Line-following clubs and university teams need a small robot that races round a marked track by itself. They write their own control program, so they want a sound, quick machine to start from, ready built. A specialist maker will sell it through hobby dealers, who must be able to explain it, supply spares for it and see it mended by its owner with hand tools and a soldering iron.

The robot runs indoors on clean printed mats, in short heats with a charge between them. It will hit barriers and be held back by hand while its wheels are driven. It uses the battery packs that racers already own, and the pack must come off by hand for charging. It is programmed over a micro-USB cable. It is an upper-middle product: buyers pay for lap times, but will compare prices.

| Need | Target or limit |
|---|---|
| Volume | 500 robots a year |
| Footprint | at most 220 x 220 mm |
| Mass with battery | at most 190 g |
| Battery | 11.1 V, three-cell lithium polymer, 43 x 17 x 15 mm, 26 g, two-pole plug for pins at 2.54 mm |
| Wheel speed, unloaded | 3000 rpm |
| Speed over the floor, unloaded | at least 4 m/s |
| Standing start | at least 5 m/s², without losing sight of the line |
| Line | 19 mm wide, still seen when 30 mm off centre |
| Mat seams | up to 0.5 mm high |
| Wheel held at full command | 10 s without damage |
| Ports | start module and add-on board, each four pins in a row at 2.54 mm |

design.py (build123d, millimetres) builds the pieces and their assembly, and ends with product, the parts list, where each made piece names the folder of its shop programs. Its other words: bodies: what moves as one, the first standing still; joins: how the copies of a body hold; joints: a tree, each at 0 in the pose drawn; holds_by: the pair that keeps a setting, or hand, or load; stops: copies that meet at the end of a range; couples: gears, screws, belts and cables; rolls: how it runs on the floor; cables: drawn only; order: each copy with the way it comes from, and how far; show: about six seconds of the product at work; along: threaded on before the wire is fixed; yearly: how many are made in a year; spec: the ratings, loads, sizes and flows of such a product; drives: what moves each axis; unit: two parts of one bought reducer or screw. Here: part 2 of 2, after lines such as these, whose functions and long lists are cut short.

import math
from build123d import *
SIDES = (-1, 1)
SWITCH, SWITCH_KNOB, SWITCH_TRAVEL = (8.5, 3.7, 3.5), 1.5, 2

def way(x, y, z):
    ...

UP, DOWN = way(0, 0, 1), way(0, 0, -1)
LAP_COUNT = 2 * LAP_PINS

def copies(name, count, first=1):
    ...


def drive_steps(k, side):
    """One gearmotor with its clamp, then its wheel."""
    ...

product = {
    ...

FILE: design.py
    "order": [
        {"put": ["Main board-1"]},
        {"group": "module", "steps": [{"put": ["Controller module-1"]}, {"put": ["Controller chip-1"], "from": UP, "travel": 10}]},
        {"put": ["@module"], "from": UP, "travel": 15},
        {"put": ["USB socket-1", "Trimmer-1"], "from": UP, "travel": 15},
        *[{"put": [f"Button case-{k}", f"Button plunger-{k}"], "from": UP, "travel": 15} for k in (1, 2)],
        {"put": ["Button case-3", "Button plunger-3"], "from": DOWN, "travel": 15},
        {"put": ["Switch case-1", "Switch slider-1"], "from": UP, "travel": 15},
        {"put": ["Battery header-1", *copies("Port header", 2), *copies("Blue capacitor", 2), *copies("Orange capacitor", 2)], "from": UP, "travel": 15},
        {"put": ["Rail board-1"], "from": DOWN, "travel": 15},
        {"put": copies("Rail screw", 2), "from": DOWN, "travel": 15},
        {"put": copies("Lap pin", LAP_COUNT), "from": DOWN, "travel": 15},  # the pins go in while the lap is loose, and are soldered once it is tight
        {"put": copies("Rail nut", 2), "from": UP, "travel": 15},
        {"group": "wing", "steps": [
            {"put": ["Sensor wing-1"]},
            {"put": copies("Line sensor", 9), "from": DOWN, "travel": 10},
            {"put": copies("Skid spacer nut", 2), "from": DOWN, "travel": 10},
            {"put": copies("Skid screw", 2), "from": DOWN, "travel": 15},
            {"put": copies("Skid nut", 2), "from": UP, "travel": 10}]},
        {"put": ["@wing"], "from": UP, "travel": 20},
        {"put": copies("Rail screw", 2, 3), "from": DOWN, "travel": 15},
        {"put": copies("Lap pin", LAP_COUNT, LAP_COUNT + 1), "from": DOWN, "travel": 15},
        {"put": copies("Rail nut", 2, 3), "from": UP, "travel": 15},
        *[step for k, side in enumerate(SIDES, 1) for step in drive_steps(k, side)],
        {"group": "tray", "steps": [{"put": ["Battery tray-1"]}, {"put": ["Tray nut-1"], "from": way(0, 1, 0), "travel": 20}]},
        {"put": ["@tray"], "from": UP, "travel": 15},
        {"put": ["Tray screw-1"], "from": DOWN, "travel": 15},
        {"put": ["Battery pad-1"], "from": UP, "travel": 15},
        {"put": ["Battery-1", "Battery plug-1", "Balance plug-1"], "from": UP, "travel": 25},
    ],
    "show": [
        {"move": {"power switch": SWITCH_TRAVEL}, "seconds": 0.6},
        {"light": True, "seconds": 0.4},
        {"move": {"roll": 80}, "seconds": 1.8},
        {"move": {"roll": 300}, "seconds": 1.4},
        {"move": {"roll": 0}, "seconds": 2},
    ],
    "spec": {"size": [190, 200, None], "grams": 172, "volts": 11.1},  # 146 g and a battery of 26 g
}
